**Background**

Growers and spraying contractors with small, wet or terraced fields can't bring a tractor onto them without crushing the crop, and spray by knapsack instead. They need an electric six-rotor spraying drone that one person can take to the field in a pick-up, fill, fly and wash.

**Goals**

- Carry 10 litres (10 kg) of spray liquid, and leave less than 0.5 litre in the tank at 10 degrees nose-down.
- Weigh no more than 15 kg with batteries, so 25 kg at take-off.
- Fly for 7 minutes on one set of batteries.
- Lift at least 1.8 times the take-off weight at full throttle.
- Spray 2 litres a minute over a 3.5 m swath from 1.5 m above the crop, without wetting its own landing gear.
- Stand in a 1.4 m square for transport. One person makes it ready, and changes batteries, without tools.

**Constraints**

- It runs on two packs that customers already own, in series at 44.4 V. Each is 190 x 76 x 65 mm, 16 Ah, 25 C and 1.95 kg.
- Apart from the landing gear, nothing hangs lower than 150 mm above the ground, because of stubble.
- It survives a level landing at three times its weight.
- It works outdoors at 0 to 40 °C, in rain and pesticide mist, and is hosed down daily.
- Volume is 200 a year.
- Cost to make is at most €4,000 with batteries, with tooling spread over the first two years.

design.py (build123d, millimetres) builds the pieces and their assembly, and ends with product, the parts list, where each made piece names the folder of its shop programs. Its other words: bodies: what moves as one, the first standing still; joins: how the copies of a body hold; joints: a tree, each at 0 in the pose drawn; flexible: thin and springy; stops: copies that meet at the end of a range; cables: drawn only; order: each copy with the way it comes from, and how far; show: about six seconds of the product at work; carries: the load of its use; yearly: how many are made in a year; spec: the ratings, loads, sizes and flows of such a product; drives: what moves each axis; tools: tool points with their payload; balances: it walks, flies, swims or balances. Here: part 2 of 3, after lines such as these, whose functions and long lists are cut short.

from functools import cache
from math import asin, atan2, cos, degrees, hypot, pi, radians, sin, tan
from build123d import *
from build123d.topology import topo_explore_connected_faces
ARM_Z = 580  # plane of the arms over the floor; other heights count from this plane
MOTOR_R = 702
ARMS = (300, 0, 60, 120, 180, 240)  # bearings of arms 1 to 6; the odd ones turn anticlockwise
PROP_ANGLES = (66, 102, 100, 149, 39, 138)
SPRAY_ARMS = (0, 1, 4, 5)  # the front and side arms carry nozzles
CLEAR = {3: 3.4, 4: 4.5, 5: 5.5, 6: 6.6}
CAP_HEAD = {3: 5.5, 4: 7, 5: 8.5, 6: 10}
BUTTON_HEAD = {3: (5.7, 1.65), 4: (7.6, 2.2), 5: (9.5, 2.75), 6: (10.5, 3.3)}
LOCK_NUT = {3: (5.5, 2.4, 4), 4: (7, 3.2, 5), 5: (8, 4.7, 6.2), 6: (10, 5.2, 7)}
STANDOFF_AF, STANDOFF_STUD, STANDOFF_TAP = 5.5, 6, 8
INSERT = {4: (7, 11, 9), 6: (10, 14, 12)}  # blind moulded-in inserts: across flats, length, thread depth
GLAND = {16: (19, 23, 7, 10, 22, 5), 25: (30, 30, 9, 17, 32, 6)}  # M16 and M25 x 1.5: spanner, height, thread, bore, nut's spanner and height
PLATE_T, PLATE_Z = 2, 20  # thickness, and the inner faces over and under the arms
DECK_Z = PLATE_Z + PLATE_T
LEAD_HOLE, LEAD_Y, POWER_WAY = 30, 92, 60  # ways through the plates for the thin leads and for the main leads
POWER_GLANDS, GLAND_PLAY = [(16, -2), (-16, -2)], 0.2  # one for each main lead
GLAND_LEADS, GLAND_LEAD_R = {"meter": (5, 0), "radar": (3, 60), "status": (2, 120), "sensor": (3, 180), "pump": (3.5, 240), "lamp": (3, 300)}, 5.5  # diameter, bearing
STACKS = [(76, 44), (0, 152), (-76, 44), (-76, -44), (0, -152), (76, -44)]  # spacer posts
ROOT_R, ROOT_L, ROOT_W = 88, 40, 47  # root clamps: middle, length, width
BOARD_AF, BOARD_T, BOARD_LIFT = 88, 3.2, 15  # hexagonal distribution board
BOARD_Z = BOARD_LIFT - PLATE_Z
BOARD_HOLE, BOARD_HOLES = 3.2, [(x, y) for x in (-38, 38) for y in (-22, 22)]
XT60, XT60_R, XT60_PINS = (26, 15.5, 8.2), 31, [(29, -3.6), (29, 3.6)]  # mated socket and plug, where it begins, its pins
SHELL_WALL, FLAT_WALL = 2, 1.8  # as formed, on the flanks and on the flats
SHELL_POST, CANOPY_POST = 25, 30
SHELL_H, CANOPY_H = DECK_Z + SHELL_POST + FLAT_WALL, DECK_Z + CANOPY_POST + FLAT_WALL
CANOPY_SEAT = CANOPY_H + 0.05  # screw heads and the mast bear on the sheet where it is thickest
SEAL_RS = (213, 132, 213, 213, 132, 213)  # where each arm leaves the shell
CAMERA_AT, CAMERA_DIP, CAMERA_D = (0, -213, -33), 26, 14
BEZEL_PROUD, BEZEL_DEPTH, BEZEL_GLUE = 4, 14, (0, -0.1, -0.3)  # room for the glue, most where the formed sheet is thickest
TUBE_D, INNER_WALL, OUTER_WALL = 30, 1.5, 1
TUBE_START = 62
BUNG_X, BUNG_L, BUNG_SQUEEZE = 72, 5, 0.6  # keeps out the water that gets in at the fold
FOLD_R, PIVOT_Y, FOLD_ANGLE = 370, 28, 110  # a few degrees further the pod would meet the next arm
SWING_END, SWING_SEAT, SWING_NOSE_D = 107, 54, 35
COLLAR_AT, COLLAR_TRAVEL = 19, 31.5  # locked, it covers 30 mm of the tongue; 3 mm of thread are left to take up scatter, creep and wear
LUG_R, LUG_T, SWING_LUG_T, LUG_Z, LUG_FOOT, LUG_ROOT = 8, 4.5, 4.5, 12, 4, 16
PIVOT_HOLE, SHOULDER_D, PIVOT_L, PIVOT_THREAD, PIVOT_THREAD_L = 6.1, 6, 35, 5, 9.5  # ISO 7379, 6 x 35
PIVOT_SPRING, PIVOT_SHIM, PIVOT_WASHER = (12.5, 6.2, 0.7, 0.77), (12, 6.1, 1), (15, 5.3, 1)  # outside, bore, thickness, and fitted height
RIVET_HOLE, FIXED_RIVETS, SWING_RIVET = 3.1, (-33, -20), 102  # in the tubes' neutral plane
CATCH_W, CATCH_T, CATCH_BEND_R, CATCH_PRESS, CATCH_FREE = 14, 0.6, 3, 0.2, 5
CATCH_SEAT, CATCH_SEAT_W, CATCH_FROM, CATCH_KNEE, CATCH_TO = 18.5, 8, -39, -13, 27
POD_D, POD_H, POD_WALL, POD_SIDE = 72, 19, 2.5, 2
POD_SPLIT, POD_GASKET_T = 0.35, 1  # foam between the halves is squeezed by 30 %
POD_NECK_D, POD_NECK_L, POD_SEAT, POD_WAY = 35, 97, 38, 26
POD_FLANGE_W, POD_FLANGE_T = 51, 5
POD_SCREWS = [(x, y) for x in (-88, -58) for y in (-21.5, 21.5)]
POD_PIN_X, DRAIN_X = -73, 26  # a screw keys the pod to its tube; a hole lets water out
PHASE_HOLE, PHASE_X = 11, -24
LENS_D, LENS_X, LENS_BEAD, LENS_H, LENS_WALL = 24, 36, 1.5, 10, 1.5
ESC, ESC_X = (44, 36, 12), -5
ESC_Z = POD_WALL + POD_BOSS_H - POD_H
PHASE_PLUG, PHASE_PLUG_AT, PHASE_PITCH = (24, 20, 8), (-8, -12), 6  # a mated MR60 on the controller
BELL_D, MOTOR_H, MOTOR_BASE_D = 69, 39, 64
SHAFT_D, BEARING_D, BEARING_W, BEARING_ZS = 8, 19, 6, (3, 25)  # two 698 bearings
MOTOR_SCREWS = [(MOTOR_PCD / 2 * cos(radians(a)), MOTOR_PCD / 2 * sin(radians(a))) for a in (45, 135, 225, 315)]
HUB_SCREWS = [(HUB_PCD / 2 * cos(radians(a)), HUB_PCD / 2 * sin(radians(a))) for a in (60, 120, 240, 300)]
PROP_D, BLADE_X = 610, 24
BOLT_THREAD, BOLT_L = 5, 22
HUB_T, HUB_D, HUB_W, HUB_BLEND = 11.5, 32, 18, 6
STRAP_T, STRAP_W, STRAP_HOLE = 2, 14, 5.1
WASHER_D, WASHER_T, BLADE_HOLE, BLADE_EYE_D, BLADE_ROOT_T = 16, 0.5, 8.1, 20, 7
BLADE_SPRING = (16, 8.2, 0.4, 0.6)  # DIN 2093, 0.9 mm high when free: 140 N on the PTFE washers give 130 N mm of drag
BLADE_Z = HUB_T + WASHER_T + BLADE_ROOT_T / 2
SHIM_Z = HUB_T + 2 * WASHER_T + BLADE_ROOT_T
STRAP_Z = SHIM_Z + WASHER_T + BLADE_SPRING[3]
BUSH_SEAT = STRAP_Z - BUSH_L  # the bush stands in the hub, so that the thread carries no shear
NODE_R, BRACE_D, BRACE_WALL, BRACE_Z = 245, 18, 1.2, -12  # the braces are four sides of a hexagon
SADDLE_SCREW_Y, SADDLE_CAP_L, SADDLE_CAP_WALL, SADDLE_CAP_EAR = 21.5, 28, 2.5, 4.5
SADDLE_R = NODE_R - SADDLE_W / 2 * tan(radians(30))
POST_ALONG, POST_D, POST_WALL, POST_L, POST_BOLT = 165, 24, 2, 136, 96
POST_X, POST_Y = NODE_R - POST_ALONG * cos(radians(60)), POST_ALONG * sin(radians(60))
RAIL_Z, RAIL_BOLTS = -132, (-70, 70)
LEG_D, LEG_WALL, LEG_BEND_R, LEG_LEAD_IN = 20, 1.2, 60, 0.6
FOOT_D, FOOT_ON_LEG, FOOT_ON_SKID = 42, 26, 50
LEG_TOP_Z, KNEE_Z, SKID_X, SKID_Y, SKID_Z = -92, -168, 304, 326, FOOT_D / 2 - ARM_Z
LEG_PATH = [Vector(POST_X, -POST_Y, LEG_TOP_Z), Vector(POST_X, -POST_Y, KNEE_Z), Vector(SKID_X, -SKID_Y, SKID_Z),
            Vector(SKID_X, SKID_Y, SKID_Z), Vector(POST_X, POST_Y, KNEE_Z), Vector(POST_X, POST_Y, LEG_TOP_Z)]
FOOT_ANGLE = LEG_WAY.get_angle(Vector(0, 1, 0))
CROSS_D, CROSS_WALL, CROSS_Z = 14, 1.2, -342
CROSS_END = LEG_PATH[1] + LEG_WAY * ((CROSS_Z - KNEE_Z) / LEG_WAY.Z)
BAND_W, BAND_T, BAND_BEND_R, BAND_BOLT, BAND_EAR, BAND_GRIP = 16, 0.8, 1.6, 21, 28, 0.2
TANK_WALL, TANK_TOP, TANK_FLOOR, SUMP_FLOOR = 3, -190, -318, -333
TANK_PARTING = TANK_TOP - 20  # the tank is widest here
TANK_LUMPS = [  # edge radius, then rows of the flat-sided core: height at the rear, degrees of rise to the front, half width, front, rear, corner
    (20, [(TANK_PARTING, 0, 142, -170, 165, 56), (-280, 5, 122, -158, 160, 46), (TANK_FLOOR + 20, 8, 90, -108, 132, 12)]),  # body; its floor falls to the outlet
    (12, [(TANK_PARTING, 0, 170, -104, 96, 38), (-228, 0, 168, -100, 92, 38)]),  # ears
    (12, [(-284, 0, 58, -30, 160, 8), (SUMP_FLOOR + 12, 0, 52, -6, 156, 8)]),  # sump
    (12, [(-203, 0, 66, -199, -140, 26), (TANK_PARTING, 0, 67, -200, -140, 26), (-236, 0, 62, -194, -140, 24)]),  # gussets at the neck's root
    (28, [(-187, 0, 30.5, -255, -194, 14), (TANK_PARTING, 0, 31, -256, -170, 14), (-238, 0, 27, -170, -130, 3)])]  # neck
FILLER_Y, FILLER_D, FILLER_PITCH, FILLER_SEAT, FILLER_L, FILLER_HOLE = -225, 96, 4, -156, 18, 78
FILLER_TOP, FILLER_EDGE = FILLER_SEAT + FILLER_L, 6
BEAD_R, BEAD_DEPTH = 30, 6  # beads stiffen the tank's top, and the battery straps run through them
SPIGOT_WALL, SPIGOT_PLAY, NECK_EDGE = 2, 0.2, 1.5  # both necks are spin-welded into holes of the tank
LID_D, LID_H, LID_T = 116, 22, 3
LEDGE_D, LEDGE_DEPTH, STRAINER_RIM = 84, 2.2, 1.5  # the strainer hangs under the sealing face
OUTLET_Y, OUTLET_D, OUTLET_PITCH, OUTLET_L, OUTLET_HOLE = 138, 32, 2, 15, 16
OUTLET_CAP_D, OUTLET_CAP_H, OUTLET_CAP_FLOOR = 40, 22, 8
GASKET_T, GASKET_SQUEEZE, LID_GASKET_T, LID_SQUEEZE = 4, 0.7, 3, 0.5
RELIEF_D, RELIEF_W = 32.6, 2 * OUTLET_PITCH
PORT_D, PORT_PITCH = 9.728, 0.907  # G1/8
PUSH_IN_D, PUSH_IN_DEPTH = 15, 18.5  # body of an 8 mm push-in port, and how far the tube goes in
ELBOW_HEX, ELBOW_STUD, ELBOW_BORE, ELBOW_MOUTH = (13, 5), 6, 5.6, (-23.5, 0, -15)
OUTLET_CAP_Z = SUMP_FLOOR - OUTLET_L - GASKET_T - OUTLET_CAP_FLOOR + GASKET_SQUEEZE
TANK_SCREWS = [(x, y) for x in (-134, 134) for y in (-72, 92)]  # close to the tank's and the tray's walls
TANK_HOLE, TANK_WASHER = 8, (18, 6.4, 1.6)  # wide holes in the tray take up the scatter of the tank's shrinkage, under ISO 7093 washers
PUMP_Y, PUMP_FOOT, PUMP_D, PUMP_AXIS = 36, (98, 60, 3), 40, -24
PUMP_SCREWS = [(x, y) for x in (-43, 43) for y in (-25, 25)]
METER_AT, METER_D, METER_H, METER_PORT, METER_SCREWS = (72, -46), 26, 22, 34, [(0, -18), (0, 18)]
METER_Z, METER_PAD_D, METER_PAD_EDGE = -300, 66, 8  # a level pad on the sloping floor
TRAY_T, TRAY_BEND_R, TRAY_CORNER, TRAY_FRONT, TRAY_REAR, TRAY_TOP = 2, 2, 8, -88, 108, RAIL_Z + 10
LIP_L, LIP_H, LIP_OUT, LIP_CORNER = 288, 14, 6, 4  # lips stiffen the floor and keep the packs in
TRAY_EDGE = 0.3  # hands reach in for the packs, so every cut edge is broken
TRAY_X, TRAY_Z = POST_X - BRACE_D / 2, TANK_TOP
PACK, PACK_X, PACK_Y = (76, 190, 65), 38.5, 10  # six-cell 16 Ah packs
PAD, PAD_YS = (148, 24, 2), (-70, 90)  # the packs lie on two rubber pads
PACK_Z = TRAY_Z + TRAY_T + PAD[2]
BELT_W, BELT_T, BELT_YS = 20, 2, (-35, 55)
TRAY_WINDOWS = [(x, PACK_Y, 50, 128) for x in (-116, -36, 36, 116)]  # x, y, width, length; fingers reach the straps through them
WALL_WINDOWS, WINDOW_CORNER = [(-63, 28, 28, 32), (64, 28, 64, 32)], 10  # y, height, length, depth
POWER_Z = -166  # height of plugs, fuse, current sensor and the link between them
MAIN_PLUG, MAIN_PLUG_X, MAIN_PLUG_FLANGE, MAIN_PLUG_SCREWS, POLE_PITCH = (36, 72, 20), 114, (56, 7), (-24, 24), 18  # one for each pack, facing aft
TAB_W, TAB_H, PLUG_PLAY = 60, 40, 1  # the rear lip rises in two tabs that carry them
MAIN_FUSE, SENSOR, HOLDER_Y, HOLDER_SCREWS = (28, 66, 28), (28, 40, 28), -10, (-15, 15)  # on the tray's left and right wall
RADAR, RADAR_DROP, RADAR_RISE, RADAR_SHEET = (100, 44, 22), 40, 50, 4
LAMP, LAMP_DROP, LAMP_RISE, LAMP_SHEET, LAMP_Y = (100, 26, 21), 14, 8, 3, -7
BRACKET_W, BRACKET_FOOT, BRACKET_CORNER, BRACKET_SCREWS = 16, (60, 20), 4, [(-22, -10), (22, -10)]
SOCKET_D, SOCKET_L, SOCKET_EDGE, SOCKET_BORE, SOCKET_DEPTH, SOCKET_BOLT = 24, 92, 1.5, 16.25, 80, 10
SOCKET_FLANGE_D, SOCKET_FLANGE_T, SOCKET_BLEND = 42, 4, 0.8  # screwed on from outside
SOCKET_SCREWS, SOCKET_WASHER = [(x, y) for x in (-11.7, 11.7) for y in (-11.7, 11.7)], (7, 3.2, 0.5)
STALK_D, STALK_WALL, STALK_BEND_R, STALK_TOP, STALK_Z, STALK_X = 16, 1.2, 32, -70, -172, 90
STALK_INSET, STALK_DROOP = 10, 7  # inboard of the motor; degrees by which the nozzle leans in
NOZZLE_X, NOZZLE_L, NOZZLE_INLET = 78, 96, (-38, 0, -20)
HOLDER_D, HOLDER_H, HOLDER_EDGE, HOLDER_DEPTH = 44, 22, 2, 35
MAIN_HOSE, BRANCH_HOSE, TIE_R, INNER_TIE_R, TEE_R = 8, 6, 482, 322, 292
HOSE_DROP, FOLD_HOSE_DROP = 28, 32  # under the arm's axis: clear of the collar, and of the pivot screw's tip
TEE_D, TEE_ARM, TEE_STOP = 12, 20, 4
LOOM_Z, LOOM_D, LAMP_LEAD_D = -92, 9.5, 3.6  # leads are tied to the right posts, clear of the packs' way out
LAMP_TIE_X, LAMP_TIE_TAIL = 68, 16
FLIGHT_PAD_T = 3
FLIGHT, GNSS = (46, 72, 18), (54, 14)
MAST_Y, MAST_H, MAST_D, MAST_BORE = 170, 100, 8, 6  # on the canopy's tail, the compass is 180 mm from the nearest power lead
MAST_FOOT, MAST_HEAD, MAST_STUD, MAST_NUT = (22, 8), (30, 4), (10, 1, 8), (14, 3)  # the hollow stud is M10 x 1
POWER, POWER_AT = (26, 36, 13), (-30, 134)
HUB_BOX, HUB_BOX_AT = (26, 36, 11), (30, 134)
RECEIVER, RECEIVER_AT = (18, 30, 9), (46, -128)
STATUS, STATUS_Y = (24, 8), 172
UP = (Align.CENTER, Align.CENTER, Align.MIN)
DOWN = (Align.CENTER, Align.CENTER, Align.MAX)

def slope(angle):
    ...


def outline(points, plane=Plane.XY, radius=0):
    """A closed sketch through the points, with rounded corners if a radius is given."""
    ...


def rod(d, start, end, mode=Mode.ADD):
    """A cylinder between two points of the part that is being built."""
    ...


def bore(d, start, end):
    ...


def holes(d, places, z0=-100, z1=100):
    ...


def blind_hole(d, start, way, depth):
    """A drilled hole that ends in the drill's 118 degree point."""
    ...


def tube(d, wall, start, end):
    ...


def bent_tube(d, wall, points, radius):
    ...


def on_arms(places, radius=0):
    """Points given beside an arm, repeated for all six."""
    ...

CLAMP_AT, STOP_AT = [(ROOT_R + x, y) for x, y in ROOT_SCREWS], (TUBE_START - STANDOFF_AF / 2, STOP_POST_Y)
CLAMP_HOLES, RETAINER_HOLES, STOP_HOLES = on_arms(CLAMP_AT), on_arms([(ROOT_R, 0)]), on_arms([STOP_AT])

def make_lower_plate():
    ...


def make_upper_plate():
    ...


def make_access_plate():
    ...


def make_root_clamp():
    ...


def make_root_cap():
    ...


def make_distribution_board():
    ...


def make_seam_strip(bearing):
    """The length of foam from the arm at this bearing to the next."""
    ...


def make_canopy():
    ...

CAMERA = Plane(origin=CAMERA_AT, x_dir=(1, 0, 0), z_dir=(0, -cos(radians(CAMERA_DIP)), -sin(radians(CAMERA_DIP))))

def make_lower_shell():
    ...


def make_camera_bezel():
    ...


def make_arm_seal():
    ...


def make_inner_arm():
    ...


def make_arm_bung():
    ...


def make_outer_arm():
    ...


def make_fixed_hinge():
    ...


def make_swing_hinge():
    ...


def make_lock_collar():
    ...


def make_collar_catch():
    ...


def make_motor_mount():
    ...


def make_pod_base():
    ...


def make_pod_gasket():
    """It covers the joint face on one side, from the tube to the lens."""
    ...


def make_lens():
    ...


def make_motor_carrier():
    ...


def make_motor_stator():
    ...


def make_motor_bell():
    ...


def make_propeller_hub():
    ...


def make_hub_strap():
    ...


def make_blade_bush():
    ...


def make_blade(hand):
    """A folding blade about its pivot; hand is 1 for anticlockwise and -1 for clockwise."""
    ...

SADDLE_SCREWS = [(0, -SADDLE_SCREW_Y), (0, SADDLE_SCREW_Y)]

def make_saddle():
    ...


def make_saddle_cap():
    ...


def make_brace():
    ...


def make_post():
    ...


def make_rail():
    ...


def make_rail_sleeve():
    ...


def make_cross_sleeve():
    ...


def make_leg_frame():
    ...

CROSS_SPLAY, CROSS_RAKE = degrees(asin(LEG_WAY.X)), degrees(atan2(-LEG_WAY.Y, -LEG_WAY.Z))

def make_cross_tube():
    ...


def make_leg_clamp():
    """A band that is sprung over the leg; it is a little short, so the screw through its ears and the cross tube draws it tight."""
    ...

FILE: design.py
def foot_sweep(d):
    """A round bar along a leg's lower bend, from the skid to the leg."""
    with BuildPart() as bar:
        with BuildLine() as path:
            arc = CenterArc((0, 0), LEG_BEND_R, -FOOT_ANGLE / 2, FOOT_ANGLE)
            start = Line(arc @ 0 - (arc % 0) * FOOT_ON_SKID, arc @ 0)
            Line(arc @ 1, arc @ 1 + (arc % 1) * FOOT_ON_LEG)
        with BuildSketch(Plane(origin=start @ 0, x_dir=(0, 0, -1), z_dir=start % 0)):
            Circle(d / 2)
        sweep(path=path.wire())
    return bar.part


def make_foot_sleeve():
    with BuildPart() as foot:
        add(foot_sweep(FOOT_D))
        fillet(foot.faces().filter_by(GeomType.PLANE).edges(), (FOOT_D - LEG_D) / 2 - 1)
        add(foot_sweep(LEG_D), mode=Mode.SUBTRACT)
    return foot.part


# ================================================================ tank and tray
TANK_INSERTS = {6: [Pos(x, y, TANK_TOP) * Rot(180, 0, 0) for x, y in TANK_SCREWS],
                4: [Pos(x, PUMP_Y + y, SUMP_FLOOR) for x, y in PUMP_SCREWS] + [Pos(*METER_AT, METER_Z) * Pos(x, y) for x, y in METER_SCREWS]}


def insert_boss(d, wall=0):
    """The outside of a hexagon insert; with a wall, the boss that forms round it."""
    flats, length, _ = INSERT[d]
    with BuildPart() as boss:  # the grooves that key it against a pull are left out
        with BuildSketch():
            RegularPolygon(flats / 2, 6, major_radius=False)
        extrude(amount=length)
        if wall:
            offset(amount=wall, kind=Kind.ARC)
    return boss.part


@cache
def tank_body(wall=0):
    """The closed tank as it leaves the mould; with a wall, the room inside it."""
    lumps = []
    for radius, rows in TANK_LUMPS:
        with BuildPart() as lump:
            ConvexPolyhedron([(side * x, y, z + (rear - y) * slope(rise)) for z, rise, w, front, rear, c in rows for side in (-1, 1)
                              for x, y in ((w - c, front), (w, front + c), (w, rear - c), (w - c, rear))])
            offset(amount=radius - wall, kind=Kind.ARC)
        lumps.append(lump.part)
    with BuildPart() as pad:
        rod(METER_PAD_D - 2 * wall, (*METER_AT, TANK_PARTING), (*METER_AT, METER_Z + wall))
        fillet(pad.edges().group_by(Axis.Z)[0], METER_PAD_EDGE - wall)
    with BuildPart() as body:
        rod(FILLER_D + 2 * (FILLER_EDGE - wall), (0, FILLER_Y, TANK_TOP), (0, FILLER_Y, FILLER_SEAT - wall))
        fillet(body.edges().group_by(Axis.Z)[-1], FILLER_EDGE - wall)
        for lump in lumps + [pad.part]:
            add(lump)
        for y in BELT_YS:
            bore(2 * (BEAD_R + wall), (-SKID_X, y, TANK_TOP + BEAD_R - BEAD_DEPTH), (SKID_X, y, TANK_TOP + BEAD_R - BEAD_DEPTH))
        for d, places in TANK_INSERTS.items():  # the wall closes over each insert
            add([place * insert_boss(d, wall) for place in places], mode=Mode.SUBTRACT)
    return body.part


def make_tank():
    with BuildPart() as tank:
        add(tank_body())
        add(tank_body(TANK_WALL), mode=Mode.SUBTRACT)
        holes(FILLER_HOLE + 2 * SPIGOT_WALL, [(0, FILLER_Y)], FILLER_SEAT - 2 * TANK_WALL, FILLER_SEAT)
        holes(OUTLET_HOLE + 2 * SPIGOT_WALL, [(0, OUTLET_Y)], SUMP_FLOOR, SUMP_FLOOR + 2 * TANK_WALL)
    return tank.part


def tank_neck(d, length, hole):
    """A threaded neck that stands on the tank's wall, with a spigot that centres it."""
    with BuildPart() as neck:
        Cylinder(d / 2, length, align=UP)
        chamfer(neck.edges().group_by(Axis.Z)[-1], NECK_EDGE)
        Cylinder((hole - SPIGOT_PLAY) / 2 + SPIGOT_WALL, TANK_WALL, align=DOWN)
        holes(hole, [(0, 0)])
    return neck.part


def make_filler_neck():
    with BuildPart() as neck:
        add(tank_neck(FILLER_D, FILLER_L, FILLER_HOLE))
        holes(LEDGE_D, [(0, 0)], z0=FILLER_L - LEDGE_DEPTH)
    return neck.part


def make_outlet_neck():
    return tank_neck(OUTLET_D, OUTLET_L, OUTLET_HOLE)


def make_outlet_cap():
    with BuildPart() as cap:
        Cylinder(OUTLET_CAP_D / 2, OUTLET_CAP_H, align=UP)
        chamfer(cap.edges().filter_by(GeomType.CIRCLE), 1)
        holes(OUTLET_D, [(0, 0)], z0=OUTLET_CAP_FLOOR)
        holes(RELIEF_D, [(0, 0)], OUTLET_CAP_FLOOR, OUTLET_CAP_FLOOR + RELIEF_W)
        holes(PORT_D, [(0, 0)])
    return cap.part


def make_outlet_gasket():
    return make_ring(OUTLET_D - 2.5, OUTLET_HOLE, GASKET_T)


BELT_X = PACK_X + PACK[0] / 2


def tray_floor_cuts():
    with BuildSketch() as cuts:
        for x, y, width, length in TRAY_WINDOWS:
            with Locations((x, y)):
                RectangleRounded(width, length, WINDOW_CORNER)
        with Locations(*[(side * (BELT_X + 1), y) for side in (-1, 1) for y in BELT_YS]):
            SlotCenterToCenter(BELT_W, 5, rotation=90)
        with Locations(*TANK_SCREWS):
            Circle(TANK_HOLE / 2)
    return cuts.sketch


def tray_wall_cuts():
    """Seen from the side: y, and the height over the tray's underside."""
    with BuildSketch() as cuts:
        for y, z, length, depth in WALL_WINDOWS:
            with Locations((y, z)):
                RectangleRounded(length, depth, WINDOW_CORNER)
        with Locations(*[(y, RAIL_Z - TRAY_Z) for y in RAIL_BOLTS]):
            Circle(CLEAR[4] / 2)
        with Locations(*[(HOLDER_Y + y, POWER_Z - TRAY_Z) for y in HOLDER_SCREWS]):
            Circle(CLEAR[3] / 2)
    return cuts.sketch


def lip_face(tabs):
    """A lip seen from outside: x, and the height over the tray's underside."""
    with BuildSketch() as lip:
        Rectangle(LIP_L, LIP_H, align=(Align.CENTER, Align.MIN))
        for x in tabs:
            with Locations((x, 0)):
                Rectangle(TAB_W, TAB_H, align=(Align.CENTER, Align.MIN))
        fillet(lip.vertices().filter_by(lambda v: v.Y > 0), LIP_CORNER)
        for x in tabs:
            with Locations((x, POWER_Z - TRAY_Z)):
                RectangleRounded(MAIN_PLUG[0] + PLUG_PLAY, MAIN_PLUG[2] + PLUG_PLAY, LIP_CORNER, mode=Mode.SUBTRACT)
                with Locations(*[(screw, 0) for screw in MAIN_PLUG_SCREWS]):
                    Circle(CLEAR[3] / 2, mode=Mode.SUBTRACT)
    return lip.sketch


PLUG_XS = (MAIN_PLUG_X, -MAIN_PLUG_X)


def tray_lips():
    span = TRAY_REAR - TRAY_FRONT + 2 * LIP_OUT
    with BuildPart() as faces:
        extrude(Plane.XZ * lip_face(()), span)
        extrude(Plane.XZ * lip_face(PLUG_XS), -span)
    with BuildPart() as lips:
        with BuildSketch(Plane.YZ), Locations(((TRAY_FRONT + TRAY_REAR) / 2, TAB_H)):
            RectangleRounded(span, 2 * TAB_H, TRAY_BEND_R + TRAY_T)
            RectangleRounded(span - 2 * TRAY_T, 2 * (TAB_H - TRAY_T), TRAY_BEND_R, mode=Mode.SUBTRACT)
        extrude(amount=LIP_L / 2, both=True)
        add(faces.part, mode=Mode.INTERSECT)
    return lips.part


def is_cut_edge(edge):
    """A square outside edge of a sheet piece."""
    normals = [Face(face).normal_at(edge @ 0.5) for face in topo_explore_connected_faces(edge)]
    return normals[0].get_angle(normals[-1]) > 45 and not edge.is_interior


def make_battery_tray():
    high = TRAY_TOP - TRAY_Z
    with BuildPart() as tray:
        with BuildSketch(Plane.XZ.offset(-TRAY_REAR)):
            with Locations((0, high)):
                RectangleRounded(2 * TRAY_X, 2 * high, TRAY_BEND_R + TRAY_T)
                RectangleRounded(2 * (TRAY_X - TRAY_T), 2 * (high - TRAY_T), TRAY_BEND_R, mode=Mode.SUBTRACT)
        extrude(amount=TRAY_REAR - TRAY_FRONT)
        split(bisect_by=Plane.XY.offset(high), keep=Keep.BOTTOM)
        fillet(tray.edges().filter_by(Axis.X).group_by(Axis.Z)[-1], TRAY_CORNER)
        add(tray_lips())
        extrude(tray_floor_cuts(), TRAY_T, mode=Mode.SUBTRACT)
        for x in (-TRAY_X, TRAY_X - TRAY_T):
            extrude(Plane.YZ.offset(x) * tray_wall_cuts(), TRAY_T, mode=Mode.SUBTRACT)
        chamfer(tray.edges().filter_by(is_cut_edge), TRAY_EDGE)
    return tray.part


def make_battery_pad():
    with BuildPart() as pad:
        with BuildSketch():
            RectangleRounded(*PAD[:2], TRAY_CORNER)
        extrude(amount=PAD[2])
    return pad.part


def hanger(drop, rise, thick):
    """An angle whose upright lies against the back of a cross tube; it reaches so far under and over the tube's axis."""
    back, top = CROSS_D / 2 + thick, drop + rise
    with BuildPart() as bracket:
        with BuildSketch(Plane.YZ) as side:
            Polygon((0, 0), (back, 0), (back, top), (back - thick, top), (back - thick, thick), (0, thick), align=None)
            fillet(side.vertices().sort_by_distance((back, 0))[0], 2 * thick)
            fillet(side.vertices().sort_by_distance((back - thick, thick))[0], thick)
        extrude(amount=BRACKET_W / 2, both=True)
        fillet(bracket.edges().filter_by(Axis.Y).group_by(Axis.Z)[-1], BRACKET_CORNER)
        with BuildSketch():
            RectangleRounded(*BRACKET_FOOT, BRACKET_CORNER, align=(Align.CENTER, Align.MAX))
        extrude(amount=thick)
        holes(CLEAR[4], BRACKET_SCREWS)
        bore(CLEAR[4], (0, 0, drop), (0, 2 * back, drop))
    return bracket.part


def make_radar_bracket():
    return hanger(RADAR_DROP, RADAR_RISE, RADAR_SHEET)


def make_lamp_bracket():
    return hanger(LAMP_DROP, LAMP_RISE, LAMP_SHEET)


# ================================================================ spray stalks
def make_stalk_socket():
    with BuildPart() as socket:
        Cylinder(SOCKET_D / 2, SOCKET_L, align=UP)
        chamfer(socket.edges().group_by(Axis.Z)[0], SOCKET_EDGE)
        rod(SOCKET_FLANGE_D, (0, 0, SOCKET_L - SOCKET_FLANGE_T), (0, 0, SOCKET_L))
        fillet(socket.edges().filter_by(GeomType.CIRCLE).group_by(Axis.Z)[-2].sort_by(SortBy.RADIUS)[0], SOCKET_BLEND)
        blind_hole(SOCKET_BORE, (0, 0, 0), (0, 0, 1), SOCKET_DEPTH)
        bore(CLEAR[3], (-SOCKET_D, 0, SOCKET_BOLT), (SOCKET_D, 0, SOCKET_BOLT))
        holes(CLEAR[3], SOCKET_SCREWS)
    return socket.part


STALK_KNEE = Pos(0, 0, STALK_Z) * Rot(0, STALK_DROOP, 0)
STALK_PATH = [Vector(0, 0, STALK_TOP), STALK_KNEE.position, (STALK_KNEE * Pos(STALK_X, 0, 0)).position]
STALK_STUD = Plane(STALK_KNEE * Pos(NOZZLE_X, 0, 0))
STALK_BOLT_Z = SOCKET_BOLT - SOCKET_L - POD_H


def make_stalk():
    with BuildPart() as stalk:
        add(bent_tube(STALK_D, STALK_WALL, STALK_PATH, STALK_BEND_R))
        bore(CLEAR[3], (-STALK_D, 0, STALK_BOLT_Z), (STALK_D, 0, STALK_BOLT_Z))
        bore(CLEAR[6], STALK_STUD.offset(-STALK_D).origin, STALK_STUD.offset(STALK_D).origin)  # the nozzle's stud pins the holder here
    return stalk.part


def make_nozzle_holder():
    with BuildPart() as holder:
        Cylinder(HOLDER_D / 2, HOLDER_H)
        chamfer(holder.edges().filter_by(GeomType.CIRCLE), HOLDER_EDGE)
        holes(CLEAR[6], [(0, 0)])
        blind_hole(SOCKET_BORE, (-HOLDER_D / 2, 0, 0), (1, 0, 0), HOLDER_DEPTH)
    return holder.part


# ================================================================ bought units
def make_nozzle_body():
    x, _, z = NOZZLE_INLET
    with BuildPart() as body:
        rod(6, (0, 0, 0), (0, 0, HOLDER_H + 9))
        rod(28, (0, 0, 0), (0, 0, -8))
        rod(22, (0, 0, -8), (0, 0, -62))
        rod(14, (x, 0, z), (17, 0, z))  # push-in inlet
        rod(17, (0, 0, -50), (-26, 0, -54))
        rod(27, (-24, 0, -53.7), (-42, 0, -56.5))  # anti-drip valve
        bore(BRANCH_HOSE, (x, 0, z), (0, 0, z))
        holes(5, [(0, 0)], -NOZZLE_L, z + 4)
    return body.part


def make_nozzle_cap():
    with BuildPart() as cap:
        revolve(outline([(2.5, -62), (14, -62), (14, -80), (10, -88), (7, -88), (6, -NOZZLE_L), (0.6, -NOZZLE_L), (2.5, -90)], Plane.XZ), Axis.Z)
        for side in (-1, 1):  # wings
            extrude(outline([(side * 10, -64), (side * 22, -68), (side * 22, -82), (side * 10, -85)], Plane.YZ, 3), 2.5, both=True)
        with Locations((0, 0, -NOZZLE_L)):  # fan slot
            Box(14, 1.5, 4, mode=Mode.SUBTRACT)
    return cap.part


PUMP_IN, PUMP_OUT = Vector(-58, -10, PUMP_AXIS + 8), Vector(-8, -58, PUMP_AXIS + 8)


def make_pump():
    with BuildPart() as pump:
        with Locations((-19, 0, -2)):  # diaphragm head with its two check valves
            Box(38, 44, 46, align=DOWN)
        fillet(pump.edges().filter_by(Axis.Z), 8)
        fillet(pump.edges().group_by(Axis.Z)[0], 3)
        with Locations((-19, 0, -48)), PolarLocations(13, 5):  # cover screws
            Cylinder(2.5, 1.5, align=DOWN)
        with BuildSketch():
            RectangleRounded(*PUMP_FOOT[:2], 5)
        extrude(amount=-PUMP_FOOT[2])
        rod(PUMP_D, (-2, 0, PUMP_AXIS), (46, 0, PUMP_AXIS))
        for mouth, inward in ((PUMP_IN, Vector(1, 0, 0)), (PUMP_OUT, Vector(0, 1, 0))):
            rod(PUSH_IN_D, mouth, mouth + inward * 42)
            bore(MAIN_HOSE, mouth, mouth + inward * PUSH_IN_DEPTH)
        rod(16, (-19, 20, PUMP_AXIS - 8), (-19, 32, PUMP_AXIS - 8))  # cap of the bypass valve
        bore(30, (4, 0, PUMP_AXIS), (40, 0, PUMP_AXIS))
        bore(6.1, (-24, 0, PUMP_AXIS), (47, 0, PUMP_AXIS))
        bore(20, (-18, 0, PUMP_AXIS), (-8, 0, PUMP_AXIS))
        holes(CLEAR[4], PUMP_SCREWS, -PUMP_FOOT[2], 0)
    return pump.part


def make_pump_rotor():
    with BuildPart() as rotor:
        rod(6, (-23.9, 0, 0), (46, 0, 0))
        rod(29, (4.1, 0, 0), (39.9, 0, 0))
        rod(16, (-16, 0, -1.5), (-10, 0, -1.5))  # eccentric that works the diaphragm
    return rotor.part


def make_flow_meter():
    with BuildPart() as meter:
        Cylinder(METER_D / 2, METER_H, align=DOWN)
        fillet(meter.edges().group_by(Axis.Z)[0], 3)
        with BuildSketch():
            SlotCenterToCenter(2 * METER_SCREWS[1][1], 10, rotation=90)
        extrude(amount=-3)
        rod(PUSH_IN_D, (0, 0, -METER_H / 2), (-METER_PORT, 0, -METER_H / 2))
        rod(MAIN_HOSE, (0, 0, -METER_H / 2), (METER_PORT, 0, -METER_H / 2))  # stem for the tee
        bore(5, (-METER_PORT, 0, -METER_H / 2), (METER_PORT, 0, -METER_H / 2))
        bore(MAIN_HOSE, (-METER_PORT, 0, -METER_H / 2), (PUSH_IN_DEPTH - METER_PORT, 0, -METER_H / 2))
        holes(CLEAR[4], METER_SCREWS)
    return meter.part


def make_tee(branch, body, depth):
    """A push-in tee: the 6 mm run lies along x, and the branch points down."""
    with BuildPart() as tee:
        rod(TEE_D, (-TEE_ARM, 0, 0), (TEE_ARM, 0, 0))
        rod(body, (0, 0, 0), (0, 0, -TEE_STOP - depth))
        bore(BRANCH_HOSE, (-TEE_ARM, 0, 0), (TEE_ARM, 0, 0))
        holes(5, [(0, 0)], z1=0)
        holes(branch, [(0, 0)], z1=-TEE_STOP)
    return tee.part


def make_elbow_stud():
    with BuildPart() as stud:
        with BuildSketch():
            RegularPolygon(ELBOW_HEX[0] / 2, 6, major_radius=False)
        extrude(amount=-ELBOW_HEX[1])
        Cylinder(PORT_D / 2, ELBOW_STUD, align=UP)
        Cylinder(ELBOW_BORE / 2 + 1, ELBOW_HEX[1] + 4, align=DOWN)  # the elbow swivels on this
        holes(ELBOW_BORE, [(0, 0)])
    return stud.part


def make_outlet_elbow():
    x, _, z = ELBOW_MOUTH
    with BuildPart() as elbow:
        rod(PUSH_IN_D + 1, (0, 0, -ELBOW_HEX[1]), (0, 0, z - PUSH_IN_D / 2 - 0.5))
        fillet(elbow.edges().group_by(Axis.Z)[0], 4)
        rod(PUSH_IN_D, (0, 0, z), ELBOW_MOUTH)
        holes(ELBOW_BORE + 2, [(0, 0)], z0=-ELBOW_HEX[1] - 4)
        holes(ELBOW_BORE, [(0, 0)], z0=z - 3)
        bore(5, (0, 0, z), ELBOW_MOUTH)
        bore(MAIN_HOSE, (x + PUSH_IN_DEPTH, 0, z), ELBOW_MOUTH)
    return elbow.part


def make_tank_lid():
    with BuildPart() as lid:
        Cylinder(LID_D / 2, LID_H, align=DOWN)
        fillet(lid.edges().group_by(Axis.Z)[-1], 3)
        with PolarLocations(LID_D / 2 + 4, 16):  # finger flutes
            Cylinder(6, LID_H, align=DOWN, mode=Mode.SUBTRACT)
        rod(18, (0, 0, 0), (0, 0, 4))  # breather
        holes(FILLER_D, [(0, 0)], z1=-LID_T)
        holes(2, [(0, 0)])
    return lid.part


def make_strainer():
    r, rim = FILLER_HOLE / 2 - 0.5, LEDGE_D / 2 - 0.3
    with BuildPart() as strainer:
        revolve(outline([(0, -45), (r - 8, -45), (r, 0), (rim, 0), (rim, STRAINER_RIM), (r - 1, STRAINER_RIM), (r - 9, -44), (0, -44)], Plane.XZ), Axis.Z)
        with Locations((0, 0, -45)), GridLocations(6, 0, 7, 1):
            Box(1.5, 44, 4, mode=Mode.SUBTRACT)
    return strainer.part


def make_case(size, edge=2, tapped=()):
    """A bought unit in a plain case that stands on z = 0, with M4 holes in its top."""
    with BuildPart() as case:
        Box(*size, align=UP)
        fillet(case.edges().filter_by(Axis.Z), 2 * edge)
        chamfer(case.edges().group_by(Axis.Z)[0 if tapped else -1], edge / 2)
        holes(4, tapped, size[2] - 9, size[2])
    return case.part


def make_puck(d, high):
    with BuildPart() as puck:
        Cylinder(d / 2, high, align=UP)
        fillet(puck.edges().group_by(Axis.Z)[-1], min(d, high) / 3)
    return puck.part


def make_wall_holder(size, window=0):
    with BuildPart() as holder:
        Box(*size, align=(Align.MAX, Align.CENTER, Align.CENTER))
        fillet(holder.edges().filter_by(Axis.Y).group_by(Axis.X)[0], 6)
        for y in HOLDER_SCREWS:
            bore(3, (0, y, 0), (-7, y, 0))
        if window:
            bore(window, (-size[0] / 2, -size[1], 0), (-size[0] / 2, size[1], 0))
    return holder.part


def make_main_plug():
    """A flanged socket, and aft of it the pack's plug."""
    width, length, high = MAIN_PLUG
    with BuildPart() as plug:
        Box(*MAIN_PLUG)
        fillet(plug.edges().filter_by(Axis.Y), 5)
        with Locations(*[(0, length / 2 - y, side * high / 2) for y in (5, 10, 15) for side in (-1, 1)]):  # finger grooves
            Box(width, 2, 2, mode=Mode.SUBTRACT)
        Box(*MAIN_PLUG_FLANGE, high + 4, align=(Align.CENTER, Align.MAX, Align.CENTER))
        for x in MAIN_PLUG_SCREWS:
            bore(3, (x, 0, 0), (x, -length, 0))
    return plug.part


def make_mast():
    with BuildPart() as mast:
        Cylinder(MAST_FOOT[0] / 2, MAST_FOOT[1], align=UP)
        chamfer(mast.edges().group_by(Axis.Z)[-1], MAST_FOOT[1] - 2)
        Cylinder(MAST_D / 2, MAST_H, align=UP)
        rod(MAST_HEAD[0], (0, 0, MAST_H - MAST_HEAD[1]), (0, 0, MAST_H))
        Cylinder(MAST_STUD[0] / 2, MAST_STUD[2], align=DOWN)
        holes(MAST_BORE, [(0, 0)], z1=MAST_H)
    return mast.part


def make_battery_strap():
    high = PACK_Z + PACK[2] - TRAY_Z
    with BuildPart() as strap:
        with BuildSketch(Plane.XZ), Locations((0, high / 2)):
            RectangleRounded(2 * (BELT_X + BELT_T), high + 2 * BELT_T, BELT_T)
            Rectangle(2 * BELT_X, high, mode=Mode.SUBTRACT)
        extrude(amount=BELT_W / 2, both=True)
    return strap.part


def make_cable_tie(tube_d, held, tail=0):
    """Drawn round a tube and the hose, fitting or leads of diameter held that lie under it."""
    with BuildPart() as tie:
        with BuildSketch(Plane.YZ):
            for grow, mode in ((1.2, Mode.ADD), (0, Mode.SUBTRACT)):
                big, small, drop = tube_d / 2 + grow, held / 2 + grow, (tube_d + held) / 2
                lean = asin((big - small) / drop)
                Circle(big, mode=mode)
                with Locations((0, -drop)):
                    Circle(small, mode=mode)
                flank = [(small * cos(lean), -drop - small * sin(lean)), (big * cos(lean), -big * sin(lean))]
                Polygon(*flank, *[(-y, z) for y, z in flank[::-1]], align=None, mode=mode)
        extrude(amount=2.4, both=True)
        with Locations((0, 0, -tube_d / 2 - held - 0.3)):
            Box(8, 7, 5, align=DOWN)
            Box(4.8, 1.2, 5 + tail, align=DOWN)
    return tie.part


def make_hose_tie():
    """A tie with a stand-off, whose eye holds the hose clear of the collar."""
    with BuildPart() as tie:
        rod(4.4, (0, 0, -TUBE_D / 2 - 0.5), (0, 0, BRANCH_HOSE / 2 + 1 - HOSE_DROP))
        for d, z in ((TUBE_D, 0), (BRANCH_HOSE + 1, -HOSE_DROP)):
            tube(d + 2.4, 1.2, (-2.4, 0, z), (2.4, 0, z))
    return tie.part


def make_grommet():
    r, t = LEAD_HOLE / 2, PLATE_T
    with BuildPart() as grommet:
        revolve(outline([(12, -2.2), (18.5, -2.2), (18.5, 0), (r, 0), (r, t), (18.5, t), (18.5, t + 2.2), (12, t + 2.2)], Plane.XZ), Axis.Z)
    return grommet.part


def make_gland(d):
    """Body, sealing ring and dome nut as one; the wall's outer face is z = 0."""
    spanner, high, stud, way, _, _ = GLAND[d]
    with BuildPart() as gland:
        Cylinder(0.48 * spanner, high, align=UP)
        fillet(gland.edges().group_by(Axis.Z)[-1], 0.17 * spanner)
        with BuildSketch(Plane.XY.offset(1), Plane.XY.offset(0.4 * high)):
            RegularPolygon(spanner / 2, 6, major_radius=False)
        extrude(amount=0.22 * high)
        Cylinder(d / 2, stud, align=DOWN)
        holes(way, [(0, 0)])
    return gland.part


def gland_hole(lead):
    return Vector(GLAND_LEAD_R, 0).rotate(Axis.Z, GLAND_LEADS[lead][1])


def make_gland_seal():
    """The rubber insert of the rear gland, with a hole for each lead."""
    with BuildPart() as seal:
        Cylinder(GLAND[25][3] / 2, GLAND[25][1] / 2, align=UP)
        for lead, (d, _) in GLAND_LEADS.items():
            holes(d, [tuple(gland_hole(lead))[:2]])
    return seal.part


def make_thin_nut(d, spanner, high):
    with BuildPart() as nut:
        with BuildSketch():
            RegularPolygon(spanner / 2, 6, major_radius=False)
        extrude(amount=high)
        holes(d, [(0, 0)])
    return nut.part


def make_disc_spring(outside, inside, thick, high):
    with BuildPart() as spring:
        revolve(outline([(outside / 2, 0), (outside / 2, thick), (inside / 2, high), (inside / 2, high - thick)], Plane.XZ), Axis.Z)
    return spring.part


def make_lead_bush():
    with BuildPart() as bush:
        Cylinder(PHASE_HOLE / 2 + 0.2, POD_WALL, align=UP)
        Cylinder(PHASE_HOLE / 2 + 1.5, 1, align=DOWN)
        holes(PHASE_HOLE - 2, [(0, 0)])
    return bush.part


def make_ring(outside, inside, thick):
    with BuildPart() as ring:
        tube(outside, (outside - inside) / 2, (0, 0, 0), (0, 0, thick))
    return ring.part


def key_socket(d, top):
    with BuildSketch(Plane.XY.offset(top)) as hexagon:
        RegularPolygon(0.35 * d, 6, major_radius=False)
    extrude(hexagon.sketch, -0.4 * d, mode=Mode.SUBTRACT)


def make_cap_screw(d, length):
    with BuildPart() as screw:
        Cylinder(CAP_HEAD[d] / 2, d, align=UP)
        Cylinder(d / 2, length, align=DOWN)
        key_socket(d, d)
    return screw.part


def make_button_screw(d, length):
    head, high = BUTTON_HEAD[d]
    with BuildPart() as screw:
        Cylinder(head / 2, high, align=UP)
        fillet(screw.edges().group_by(Axis.Z)[-1], 0.8 * high)
        Cylinder(d / 2, length, align=DOWN)
        key_socket(d, high)
    return screw.part


def make_pivot_screw():
    with BuildPart() as bolt:
        Cylinder(5, 4.5, align=UP)
        Cylinder(SHOULDER_D / 2 - 0.01, PIVOT_L, align=DOWN)
        Cylinder(PIVOT_THREAD / 2, PIVOT_L + PIVOT_THREAD_L, align=DOWN)
        key_socket(PIVOT_THREAD, 4.5)
    return bolt.part


def make_lock_nut(d):
    flats, body, high = LOCK_NUT[d]
    with BuildPart() as nut:
        with BuildSketch():
            RegularPolygon(flats / 2, 6, major_radius=False)
        extrude(amount=body)
        Cylinder(0.47 * flats, high, align=UP)
        holes(d, [(0, 0)])
    return nut.part


def make_standoff(length, stud=False):
    with BuildPart() as standoff:
        with BuildSketch():
            RegularPolygon(STANDOFF_AF / 2, 6, major_radius=False, rotation=30)
        extrude(amount=length)
        holes(3, [(0, 0)], length - STANDOFF_TAP, length)
        if stud:
            Cylinder(1.5, STANDOFF_STUD, align=DOWN)
        else:
            holes(3, [(0, 0)], 0, STANDOFF_TAP)
    return standoff.part

def make_insert(d):
    with BuildPart() as insert:
        add(insert_boss(d))
        holes(d, [(0, 0)], z1=INSERT[d][2])
    return insert.part


def make_blind_rivet(grip):
    with BuildPart() as rivet:
        revolve(outline([(0, 1.3), (1.5, 1.2), (3.15, 0.45), (3.15, 0), (1.5, 0), (1.5, -grip), (2.15, -grip - 1.2), (1.6, -grip - 3), (0, -grip - 3)], Plane.XZ), Axis.Z)
    return rivet.part


# ================================================================ places
CORE = Pos(0, 0, ARM_Z)
FLIP = Rot(180, 0, 0)
ALONG_X = Rot(0, 90, 0)
SIDES = [CORE, CORE * Rot(0, 0, 180)]
ARM = [CORE * Rot(0, 0, angle) for angle in ARMS]
HINGE = [arm * Pos(FOLD_R, 0, 0) for arm in ARM]
PIVOT = [hinge * Pos(0, PIVOT_Y, 0) for hinge in HINGE]
FORK_Z = LUG_Z + LUG_T
SPRINGS_Z = FORK_Z + PIVOT_SHIM[2] + PIVOT_SPRING[3]  # the two springs meet rim to rim here
FLANK = [hinge * Rot(90, 0, 0) for hinge in HINGE]  # z points away from the pivot
POD = [arm * Pos(MOTOR_R, 0, 0) for arm in ARM]
MOTOR = [pod * Pos(0, 0, POD_H) for pod in POD]
BELL = [motor * Rot(0, 0, prop - angle) for motor, prop, angle in zip(MOTOR, PROP_ANGLES, ARMS)]
HUB = [bell * Pos(0, 0, MOTOR_H) for bell in BELL]
BLADE = [[hub * Rot(0, 0, turn) * Pos(BLADE_X, 0, 0) for turn in (0, 180)] for hub in HUB]
SPRAY = [POD[k] * Pos(-STALK_INSET, 0, 0) for k in SPRAY_ARMS]
NOZZLE = [pod * STALK_STUD.offset(-HOLDER_H / 2).location for pod in SPRAY]
FAN = [nozzle * Rot(0, 0, -ARMS[k]) for nozzle, k in zip(NOZZLE, SPRAY_ARMS)]  # every fan lies across the track
POST = [side * Pos(POST_X, way * POST_Y, BRACE_Z) * Rot(0, 0, way * 30) for side in SIDES for way in (-1, 1)]
CROSS = [side * Pos(0, CROSS_END.Y, CROSS_Z) for side in SIDES]
BAND = [cross * Rot(-CROSS_RAKE, 0, 0) * Rot(0, 0, turn) * Pos(-CROSS_END.X, 0, 0) * Rot(0, CROSS_SPLAY, 0) * Pos(0, 0, BAND_BOLT * slope(CROSS_SPLAY))
        for cross, turn in ((CROSS[0], 180), (CROSS[1], 0), (CROSS[1], 180), (CROSS[0], 0))]
REAR_CROSS = CORE * Pos(0, -CROSS_END.Y, CROSS_Z)
RADAR_TOP = REAR_CROSS * Pos(0, 0, -RADAR_DROP)
LAMP_TOP = CROSS[0] * Pos(0, LAMP_Y, -LAMP_DROP)
LAMP_SCREWS = [(x, y - LAMP_Y) for x, y in BRACKET_SCREWS]
PUMP = CORE * Pos(0, PUMP_Y, SUMP_FLOOR)
METER = CORE * Pos(*METER_AT, METER_Z)
MAIN_TEE = METER * Pos(METER_PORT + TEE_STOP, 0, -METER_H / 2) * ALONG_X * Rot(0, 0, 90)
SIDE_TEE = [CORE * Pos(side * TEE_R, 0, -(TUBE_D + TEE_D) / 2) * Rot(-90, 0, 0) for side in (1, -1)]
OUTLET = CORE * Pos(0, OUTLET_Y, OUTLET_CAP_Z)
PLUG = [CORE * Pos(x, TRAY_REAR + LIP_OUT - TRAY_T, POWER_Z) for x in PLUG_XS]
LOOM = CORE * Plane((POST_X, POST_Y, LOOM_Z), x_dir=(0, 0, 1), z_dir=(1, -1, 0)).location
LAMP_LEAD = CORE * Plane((POST_X, -POST_Y, LOOM_Z), x_dir=(0, 0, 1), z_dir=(1, 0, 0)).location
FUSE = CORE * Pos(TRAY_T - TRAY_X, HOLDER_Y, POWER_Z) * Rot(0, 0, 180)
AMMETER = CORE * Pos(TRAY_X - TRAY_T, HOLDER_Y, POWER_Z)
MAST = CORE * Pos(0, MAST_Y, CANOPY_SEAT)
DECK = CORE * Pos(0, 0, DECK_Z)


def foot_place(knee, corner, other):
    """The middle of a leg's lower bend, with x toward the corner."""
    up, along = (knee - corner).normalized(), (other - corner).normalized()
    inward = (up + along).normalized()
    return Plane(corner + inward * (LEG_BEND_R / cos(radians(FOOT_ANGLE / 2))), x_dir=-inward, z_dir=up.cross(along)).location


FEET = [side * foot_place(*path[1:4]) for side in SIDES for path in (LEG_PATH, LEG_PATH[::-1])]


def at(frames, piece, places=((0, 0),), z=0, turn=Location()):
    """Copies of a piece at the same places in each of the frames."""
    frames = frames if isinstance(frames, list) else [frames]
    return [frame * Pos(x, y, z) * turn * piece for frame in frames for x, y in places]


def both_faces(frames):
    return [frame * turn for frame in frames for turn in (Location(), FLIP)]


if __name__ == "__main__":
    blades = [place for pair in BLADE for place in pair]
    assembly = Compound(children=[
        *at(CORE, make_lower_plate(), z=-DECK_Z),  # Lower plate
        *at(CORE, make_upper_plate(), z=PLATE_Z),  # Upper plate
        *at(CORE, make_access_plate(), z=PLATE_Z),  # Access plate
        *at(ARM, make_root_clamp(), [(ROOT_R, 0)], turn=FLIP),  # Root clamp
        *at(ARM, make_root_cap(), [(ROOT_R, 0)]),  # Root cap
        *at(CORE, make_cap_screw(3, 8), CLAMP_HOLES + STOP_HOLES + BOARD_HOLES, -DECK_Z, FLIP),  # Plate screw
        *at(DECK, make_cap_screw(3, 30), CLAMP_HOLES),  # Clamp screw
        *at(DECK, make_cap_screw(3, 10), RETAINER_HOLES),  # Retaining screw
        *at(DECK, make_cap_screw(3, 8), STOP_HOLES),  # Access screw
        *at(ARM, make_standoff(2 * PLATE_Z), [STOP_AT], -PLATE_Z),  # Stop post
        *at(CORE, make_standoff(2 * PLATE_Z), STACKS, -PLATE_Z),  # Spacer post
        *at(CORE, make_standoff(SHELL_POST, stud=True), STACKS, -DECK_Z, FLIP),  # Shell post
        *at(DECK, make_standoff(CANOPY_POST, stud=True), STACKS),  # Canopy post
        *at(CORE, make_standoff(BOARD_LIFT), BOARD_HOLES, -PLATE_Z),  # Board post
        *at(CORE, make_distribution_board(), z=BOARD_Z),  # Distribution board
        *at(CORE, make_cap_screw(3, 8), BOARD_HOLES, BOARD_Z + BOARD_T),  # Board screw
        *at(ARM, make_case(XT60, 0.6), [(XT60_R + XT60[0] / 2, 0)], BOARD_Z + BOARD_T),  # Arm connector
        *at(CORE, make_lower_shell()),  # Lower shell
        *at(SIDES, make_seam_strip(60)),  # End seam strip
        *at(both_faces(SIDES), make_seam_strip(0)),  # Side seam strip
        *at(CORE, make_canopy()),  # Canopy
        *at(CORE, make_button_screw(3, 8), STACKS, -SHELL_H, FLIP),  # Shell screw
        *at(CORE, make_button_screw(3, 8), STACKS, CANOPY_SEAT),  # Canopy screw
        *at([CORE * Pos(0, LEAD_Y, z) for z in (-DECK_Z, PLATE_Z)], make_grommet()),  # Grommet
        *at(CORE, make_gland(16), POWER_GLANDS, -SHELL_H, FLIP),  # Power gland
        *at(CORE, make_thin_nut(16, *GLAND[16][4:]), POWER_GLANDS, FLAT_WALL - SHELL_H),  # Power gland nut
        *at(CORE, make_gland(25), [(0, LEAD_Y)], -SHELL_H, FLIP),  # Signal gland
        *at(CORE, make_gland_seal(), [(0, LEAD_Y)], -SHELL_H - GLAND[25][1]),  # Signal gland seal
        *at(CORE, make_thin_nut(25, *GLAND[25][4:]), [(0, LEAD_Y)], FLAT_WALL - SHELL_H),  # Signal gland nut
        *at([arm * Pos(r, 0, 0) for arm, r in zip(ARM, SEAL_RS)], make_arm_seal(), turn=ALONG_X),  # Arm seal
        *at(CORE * CAMERA.location, make_camera_bezel()),  # Camera bezel
        *at(CORE * CAMERA.location, make_puck(CAMERA_D, 28), z=BEZEL_PROUD - 25),  # Camera
        *at(DECK, make_case((*FLIGHT[:2], FLIGHT_PAD_T), 1)),  # Damping pad
        *at(DECK, make_case(FLIGHT), z=FLIGHT_PAD_T),  # Flight controller
        *at(MAST, make_mast()),  # Mast
        *at(DECK, make_thin_nut(MAST_STUD[0], *MAST_NUT), [(0, MAST_Y)], CANOPY_POST, FLIP),  # Mast nut
        *at(MAST, make_puck(*GNSS), z=MAST_H),  # Satellite receiver
        *at(DECK, make_case(POWER), [POWER_AT]),  # Power module
        *at(DECK, make_case(HUB_BOX), [HUB_BOX_AT]),  # Bus hub
        *at(DECK, make_case(RECEIVER, 1), [RECEIVER_AT]),  # Radio receiver
        *at(CORE, make_puck(*STATUS), [(0, STATUS_Y)], -SHELL_H, FLIP),  # Status lamp
        *at(ARM, make_inner_arm(), [(TUBE_START, 0)]),  # Inner arm
        *at(ARM, make_arm_bung(), [(BUNG_X, 0)], turn=ALONG_X),  # Arm bung
        *at(HINGE, make_fixed_hinge()),  # Fixed hinge
        *at(HINGE, make_swing_hinge()),  # Swing hinge
        *at(HINGE, make_lock_collar(), [(COLLAR_AT, 0)], turn=ALONG_X),  # Lock collar
        *at(FLANK, make_collar_catch(), z=CATCH_SEAT),  # Collar catch
        *at(PIVOT, make_ring(*PIVOT_SHIM), z=FORK_Z),  # Pivot shim
        *at(both_faces([pivot * Pos(0, 0, SPRINGS_Z) for pivot in PIVOT]), make_disc_spring(*PIVOT_SPRING)),  # Pivot spring
        *at(PIVOT, make_pivot_screw(), z=SPRINGS_Z + PIVOT_SPRING[3]),  # Pivot screw
        *at(PIVOT, make_ring(*PIVOT_WASHER), z=-FORK_Z, turn=FLIP),  # Pivot washer
        *at(PIVOT, make_lock_nut(PIVOT_THREAD), z=-FORK_Z - PIVOT_WASHER[2], turn=FLIP),  # Pivot nut
        *at(FLANK, make_blind_rivet(CATCH_SEAT + CATCH_T - TUBE_D / 2 + INNER_WALL), [(x, 0) for x in FIXED_RIVETS], CATCH_SEAT + CATCH_T),  # Inner rivet
        *at(both_faces(FLANK), make_blind_rivet((SWING_NOSE_D - TUBE_D) / 2 + OUTER_WALL), [(SWING_RIVET, 0)], SWING_NOSE_D / 2),  # Outer rivet
        *at(HINGE, make_outer_arm(), [(SWING_SEAT, 0)]),  # Outer arm
        *at(POD, make_motor_mount()),  # Motor mount
        *at(POD, make_pod_base(), turn=FLIP),  # Pod base
        *at(both_faces([pod * Pos(0, 0, POD_GASKET_T / 2 - POD_SPLIT) for pod in POD]), make_pod_gasket(), z=-POD_GASKET_T / 2),  # Pod gasket
        *at(POD, make_cap_screw(3, 10), POD_SCREWS, POD_SPLIT + POD_FLANGE_T),  # Pod screw
        *at(POD, make_button_screw(3, 5), [(POD_PIN_X, 0)], -POD_NECK_D / 2, FLIP),  # Pod pin screw
        *at(POD, make_lens(), [(LENS_X, 0)], turn=ALONG_X),  # Lens
        *at(POD, make_case(ESC), [(ESC_X, 0)], ESC_Z),  # Speed controller
        *at(POD, make_case(PHASE_PLUG, 0.6), [PHASE_PLUG_AT], ESC_Z + ESC[2]),  # Phase plug
        *at(POD, make_puck(8, 14), [(ESC_X + ESC[0] / 2, 0)], ESC_Z + ESC[2] / 2, ALONG_X),  # Position lamp
        *at(MOTOR, make_lead_bush(), [(PHASE_X, 0)], -POD_WALL),  # Lead bush
        *at(MOTOR, make_cap_screw(4, 10), MOTOR_SCREWS, -POD_WALL, FLIP),  # Motor screw
        *at(MOTOR, make_motor_carrier()),  # Motor carrier
        *at(MOTOR, make_motor_stator()),  # Motor stator
        *at([motor * Pos(0, 0, z) for motor in MOTOR for z in BEARING_ZS], make_ring(BEARING_D, SHAFT_D, BEARING_W)),  # Motor bearing
        *at(BELL, make_motor_bell()),  # Motor bell
        *at(BELL, make_ring(11, 7.6, 0.8), z=BEARING_ZS[0] - 0.85),  # Motor circlip
        *at(HUB, make_propeller_hub()),  # Propeller hub
        *at(HUB, make_cap_screw(3, 18), HUB_SCREWS, HUB_T),  # Hub screw
        *at([place for pair in BLADE[0::2] for place in pair], make_blade(1), z=BLADE_Z),  # Blade CCW
        *at([place for pair in BLADE[1::2] for place in pair], make_blade(-1), z=BLADE_Z),  # Blade CW
        *at([place * Pos(0, 0, z) for place in blades for z in (HUB_T, SHIM_Z - WASHER_T)], make_ring(WASHER_D, BLADE_HOLE, WASHER_T)),  # Blade washer
        *at(blades, make_ring(WASHER_D, BLADE_HOLE, WASHER_T), z=SHIM_Z),  # Blade shim
        *at(blades, make_disc_spring(*BLADE_SPRING), z=SHIM_Z + WASHER_T),  # Blade spring
        *at(blades, make_blade_bush(), z=BUSH_SEAT),  # Blade bush
        *at(HUB, make_hub_strap(), z=STRAP_Z),  # Hub strap
        *at(blades, make_cap_screw(BOLT_THREAD, BOLT_L), z=STRAP_Z + STRAP_T),  # Blade bolt
        *at(ARM, make_saddle(), [(SADDLE_R, 0)]),  # Saddle
        *at(ARM, make_saddle_cap(), [(SADDLE_R, 0)]),  # Saddle cap
        *at(CORE, make_cap_screw(4, 12), on_arms(SADDLE_SCREWS, SADDLE_R), SADDLE_CAP_EAR),  # Saddle screw
        *at([side * Rot(0, 0, a) for side in SIDES for a in (-120, -60)], make_brace(), [(0, NODE_R * cos(radians(30)))], BRACE_Z),  # Brace
        *at(POST, make_post()),  # Post
        *at(SIDES, make_rail(), [(POST_X, 0)], RAIL_Z, Rot(0, 0, 90)),  # Rail
        *at(SIDES, make_rail_sleeve(), [(TRAY_X, y) for y in RAIL_BOLTS], RAIL_Z, ALONG_X),  # Rail sleeve
        *at(SIDES, make_leg_frame()),  # Leg frame
        *at(POST, make_button_screw(4, 35), [(POST_D / 2, 0)], -POST_BOLT, ALONG_X),  # Leg screw
        *at(POST, make_lock_nut(4), [(-POST_D / 2, 0)], -POST_BOLT, ALONG_X * FLIP),  # Leg nut
        *at(CROSS, make_cross_tube(), turn=Rot(-CROSS_RAKE, 0, 0)),  # Cross tube
        *at(CROSS, make_cross_sleeve(), [(0, CROSS_D / 2)], turn=Rot(90, 0, 0)),  # Cross sleeve
        *at(BAND, make_leg_clamp()),  # Leg clamp
        *at(BAND, make_button_screw(4, 12), [(BAND_BOLT, -CROSS_WALL - BAND_T)], turn=Rot(90, 0, 0)),  # Cross screw
        *at(BAND, make_lock_nut(4), [(BAND_BOLT, CROSS_WALL + BAND_T)], turn=Rot(-90, 0, 0)),  # Cross nut
        *at(FEET, make_foot_sleeve()),  # Foot sleeve
        *at(CORE, make_battery_tray(), z=TRAY_Z),  # Battery tray
        *at(SIDES, make_button_screw(4, 30), [(POST_X + BRACE_D / 2, y) for y in RAIL_BOLTS], RAIL_Z, ALONG_X),  # Tray screw
        *at(SIDES, make_lock_nut(4), [(TRAY_X - TRAY_T, y) for y in RAIL_BOLTS], RAIL_Z, ALONG_X * FLIP),  # Tray nut
        *at(CORE, make_battery_pad(), [(0, y) for y in PAD_YS], TRAY_Z + TRAY_T),  # Battery pad
        *at(CORE, make_case(PACK, 3), [(PACK_X, PACK_Y), (-PACK_X, PACK_Y)], PACK_Z),  # Battery
        *at(CORE, make_battery_strap(), [(0, y) for y in BELT_YS], TRAY_Z),  # Battery strap
        *at(PLUG, make_main_plug()),  # Main plug
        *at(AMMETER, make_wall_holder(SENSOR, window=12)),  # Current sensor
        *at(FUSE, make_wall_holder(MAIN_FUSE)),  # Main fuse
        *at(PLUG, make_button_screw(3, 8), [(x, TRAY_T) for x in MAIN_PLUG_SCREWS], turn=Rot(-90, 0, 0)),  # Plug screw
        *at([AMMETER, FUSE], make_button_screw(3, 8), [(TRAY_T, y) for y in HOLDER_SCREWS], turn=ALONG_X),  # Holder screw
        *at(CORE, make_tank()),  # Tank
        *at(CORE, make_filler_neck(), [(0, FILLER_Y)], FILLER_SEAT),  # Filler neck
        *at(CORE, make_outlet_neck(), [(0, OUTLET_Y)], SUMP_FLOOR, FLIP),  # Outlet neck
        *at([CORE * place for place in TANK_INSERTS[6]], make_insert(6)),  # Tank insert
        *at(CORE, make_ring(*TANK_WASHER), TANK_SCREWS, TRAY_Z + TRAY_T),  # Tank washer
        *at(CORE, make_button_screw(6, 14), TANK_SCREWS, TRAY_Z + TRAY_T + TANK_WASHER[2]),  # Tank screw
        *at([CORE * place for place in TANK_INSERTS[4]], make_insert(4)),  # Floor insert
        *at(CORE, make_strainer(), [(0, FILLER_Y)], FILLER_TOP - LEDGE_DEPTH),  # Strainer
        *at(CORE, make_ring(FILLER_D, FILLER_HOLE, LID_GASKET_T), [(0, FILLER_Y)], FILLER_TOP - LID_SQUEEZE),  # Lid gasket
        *at(CORE, make_tank_lid(), [(0, FILLER_Y)], FILLER_TOP + LID_GASKET_T - LID_SQUEEZE + LID_T),  # Tank lid
        *at(OUTLET, make_outlet_cap()),  # Outlet cap
        *at(OUTLET, make_outlet_gasket(), z=OUTLET_CAP_FLOOR),  # Outlet gasket
        *at(OUTLET, make_elbow_stud()),  # Elbow stud
        *at(OUTLET, make_outlet_elbow()),  # Outlet elbow
        *at(PUMP, make_pump()),  # Pump
        *at(PUMP, make_pump_rotor(), z=PUMP_AXIS),  # Pump rotor
        *at(PUMP, make_cap_screw(4, 10), PUMP_SCREWS, -PUMP_FOOT[2], FLIP),  # Floor screw
        *at(METER, make_cap_screw(4, 10), METER_SCREWS, -3, FLIP),  # Floor screw
        *at(METER, make_flow_meter()),  # Flow meter
        *at(MAIN_TEE, make_tee(MAIN_HOSE, PUSH_IN_D, PUSH_IN_DEPTH)),  # Main tee
        *at(SIDE_TEE, make_tee(BRANCH_HOSE, TEE_D - 0.5, TEE_ARM - TEE_STOP)),  # Side tee
        *at(SIDES, make_cable_tie(TUBE_D, TEE_D), [(TEE_R + 13, 0)]),  # Tee tie
        *at([ARM[k] for k in SPRAY_ARMS], make_hose_tie(), [(TIE_R, 0)]),  # Hose tie
        *at([ARM[0], ARM[5]], make_cable_tie(TUBE_D, BRANCH_HOSE + 1), [(INNER_TIE_R, 0)]),  # Arm tie
        *at(CROSS[0], make_cable_tie(CROSS_D, LAMP_LEAD_D, LAMP_TIE_TAIL), [(LAMP_TIE_X, 0)]),  # Lamp tie
        *at(LOOM, make_cable_tie(POST_D, LOOM_D)),  # Loom tie
        *at(LAMP_LEAD, make_cable_tie(POST_D, LAMP_LEAD_D)),  # Lead tie
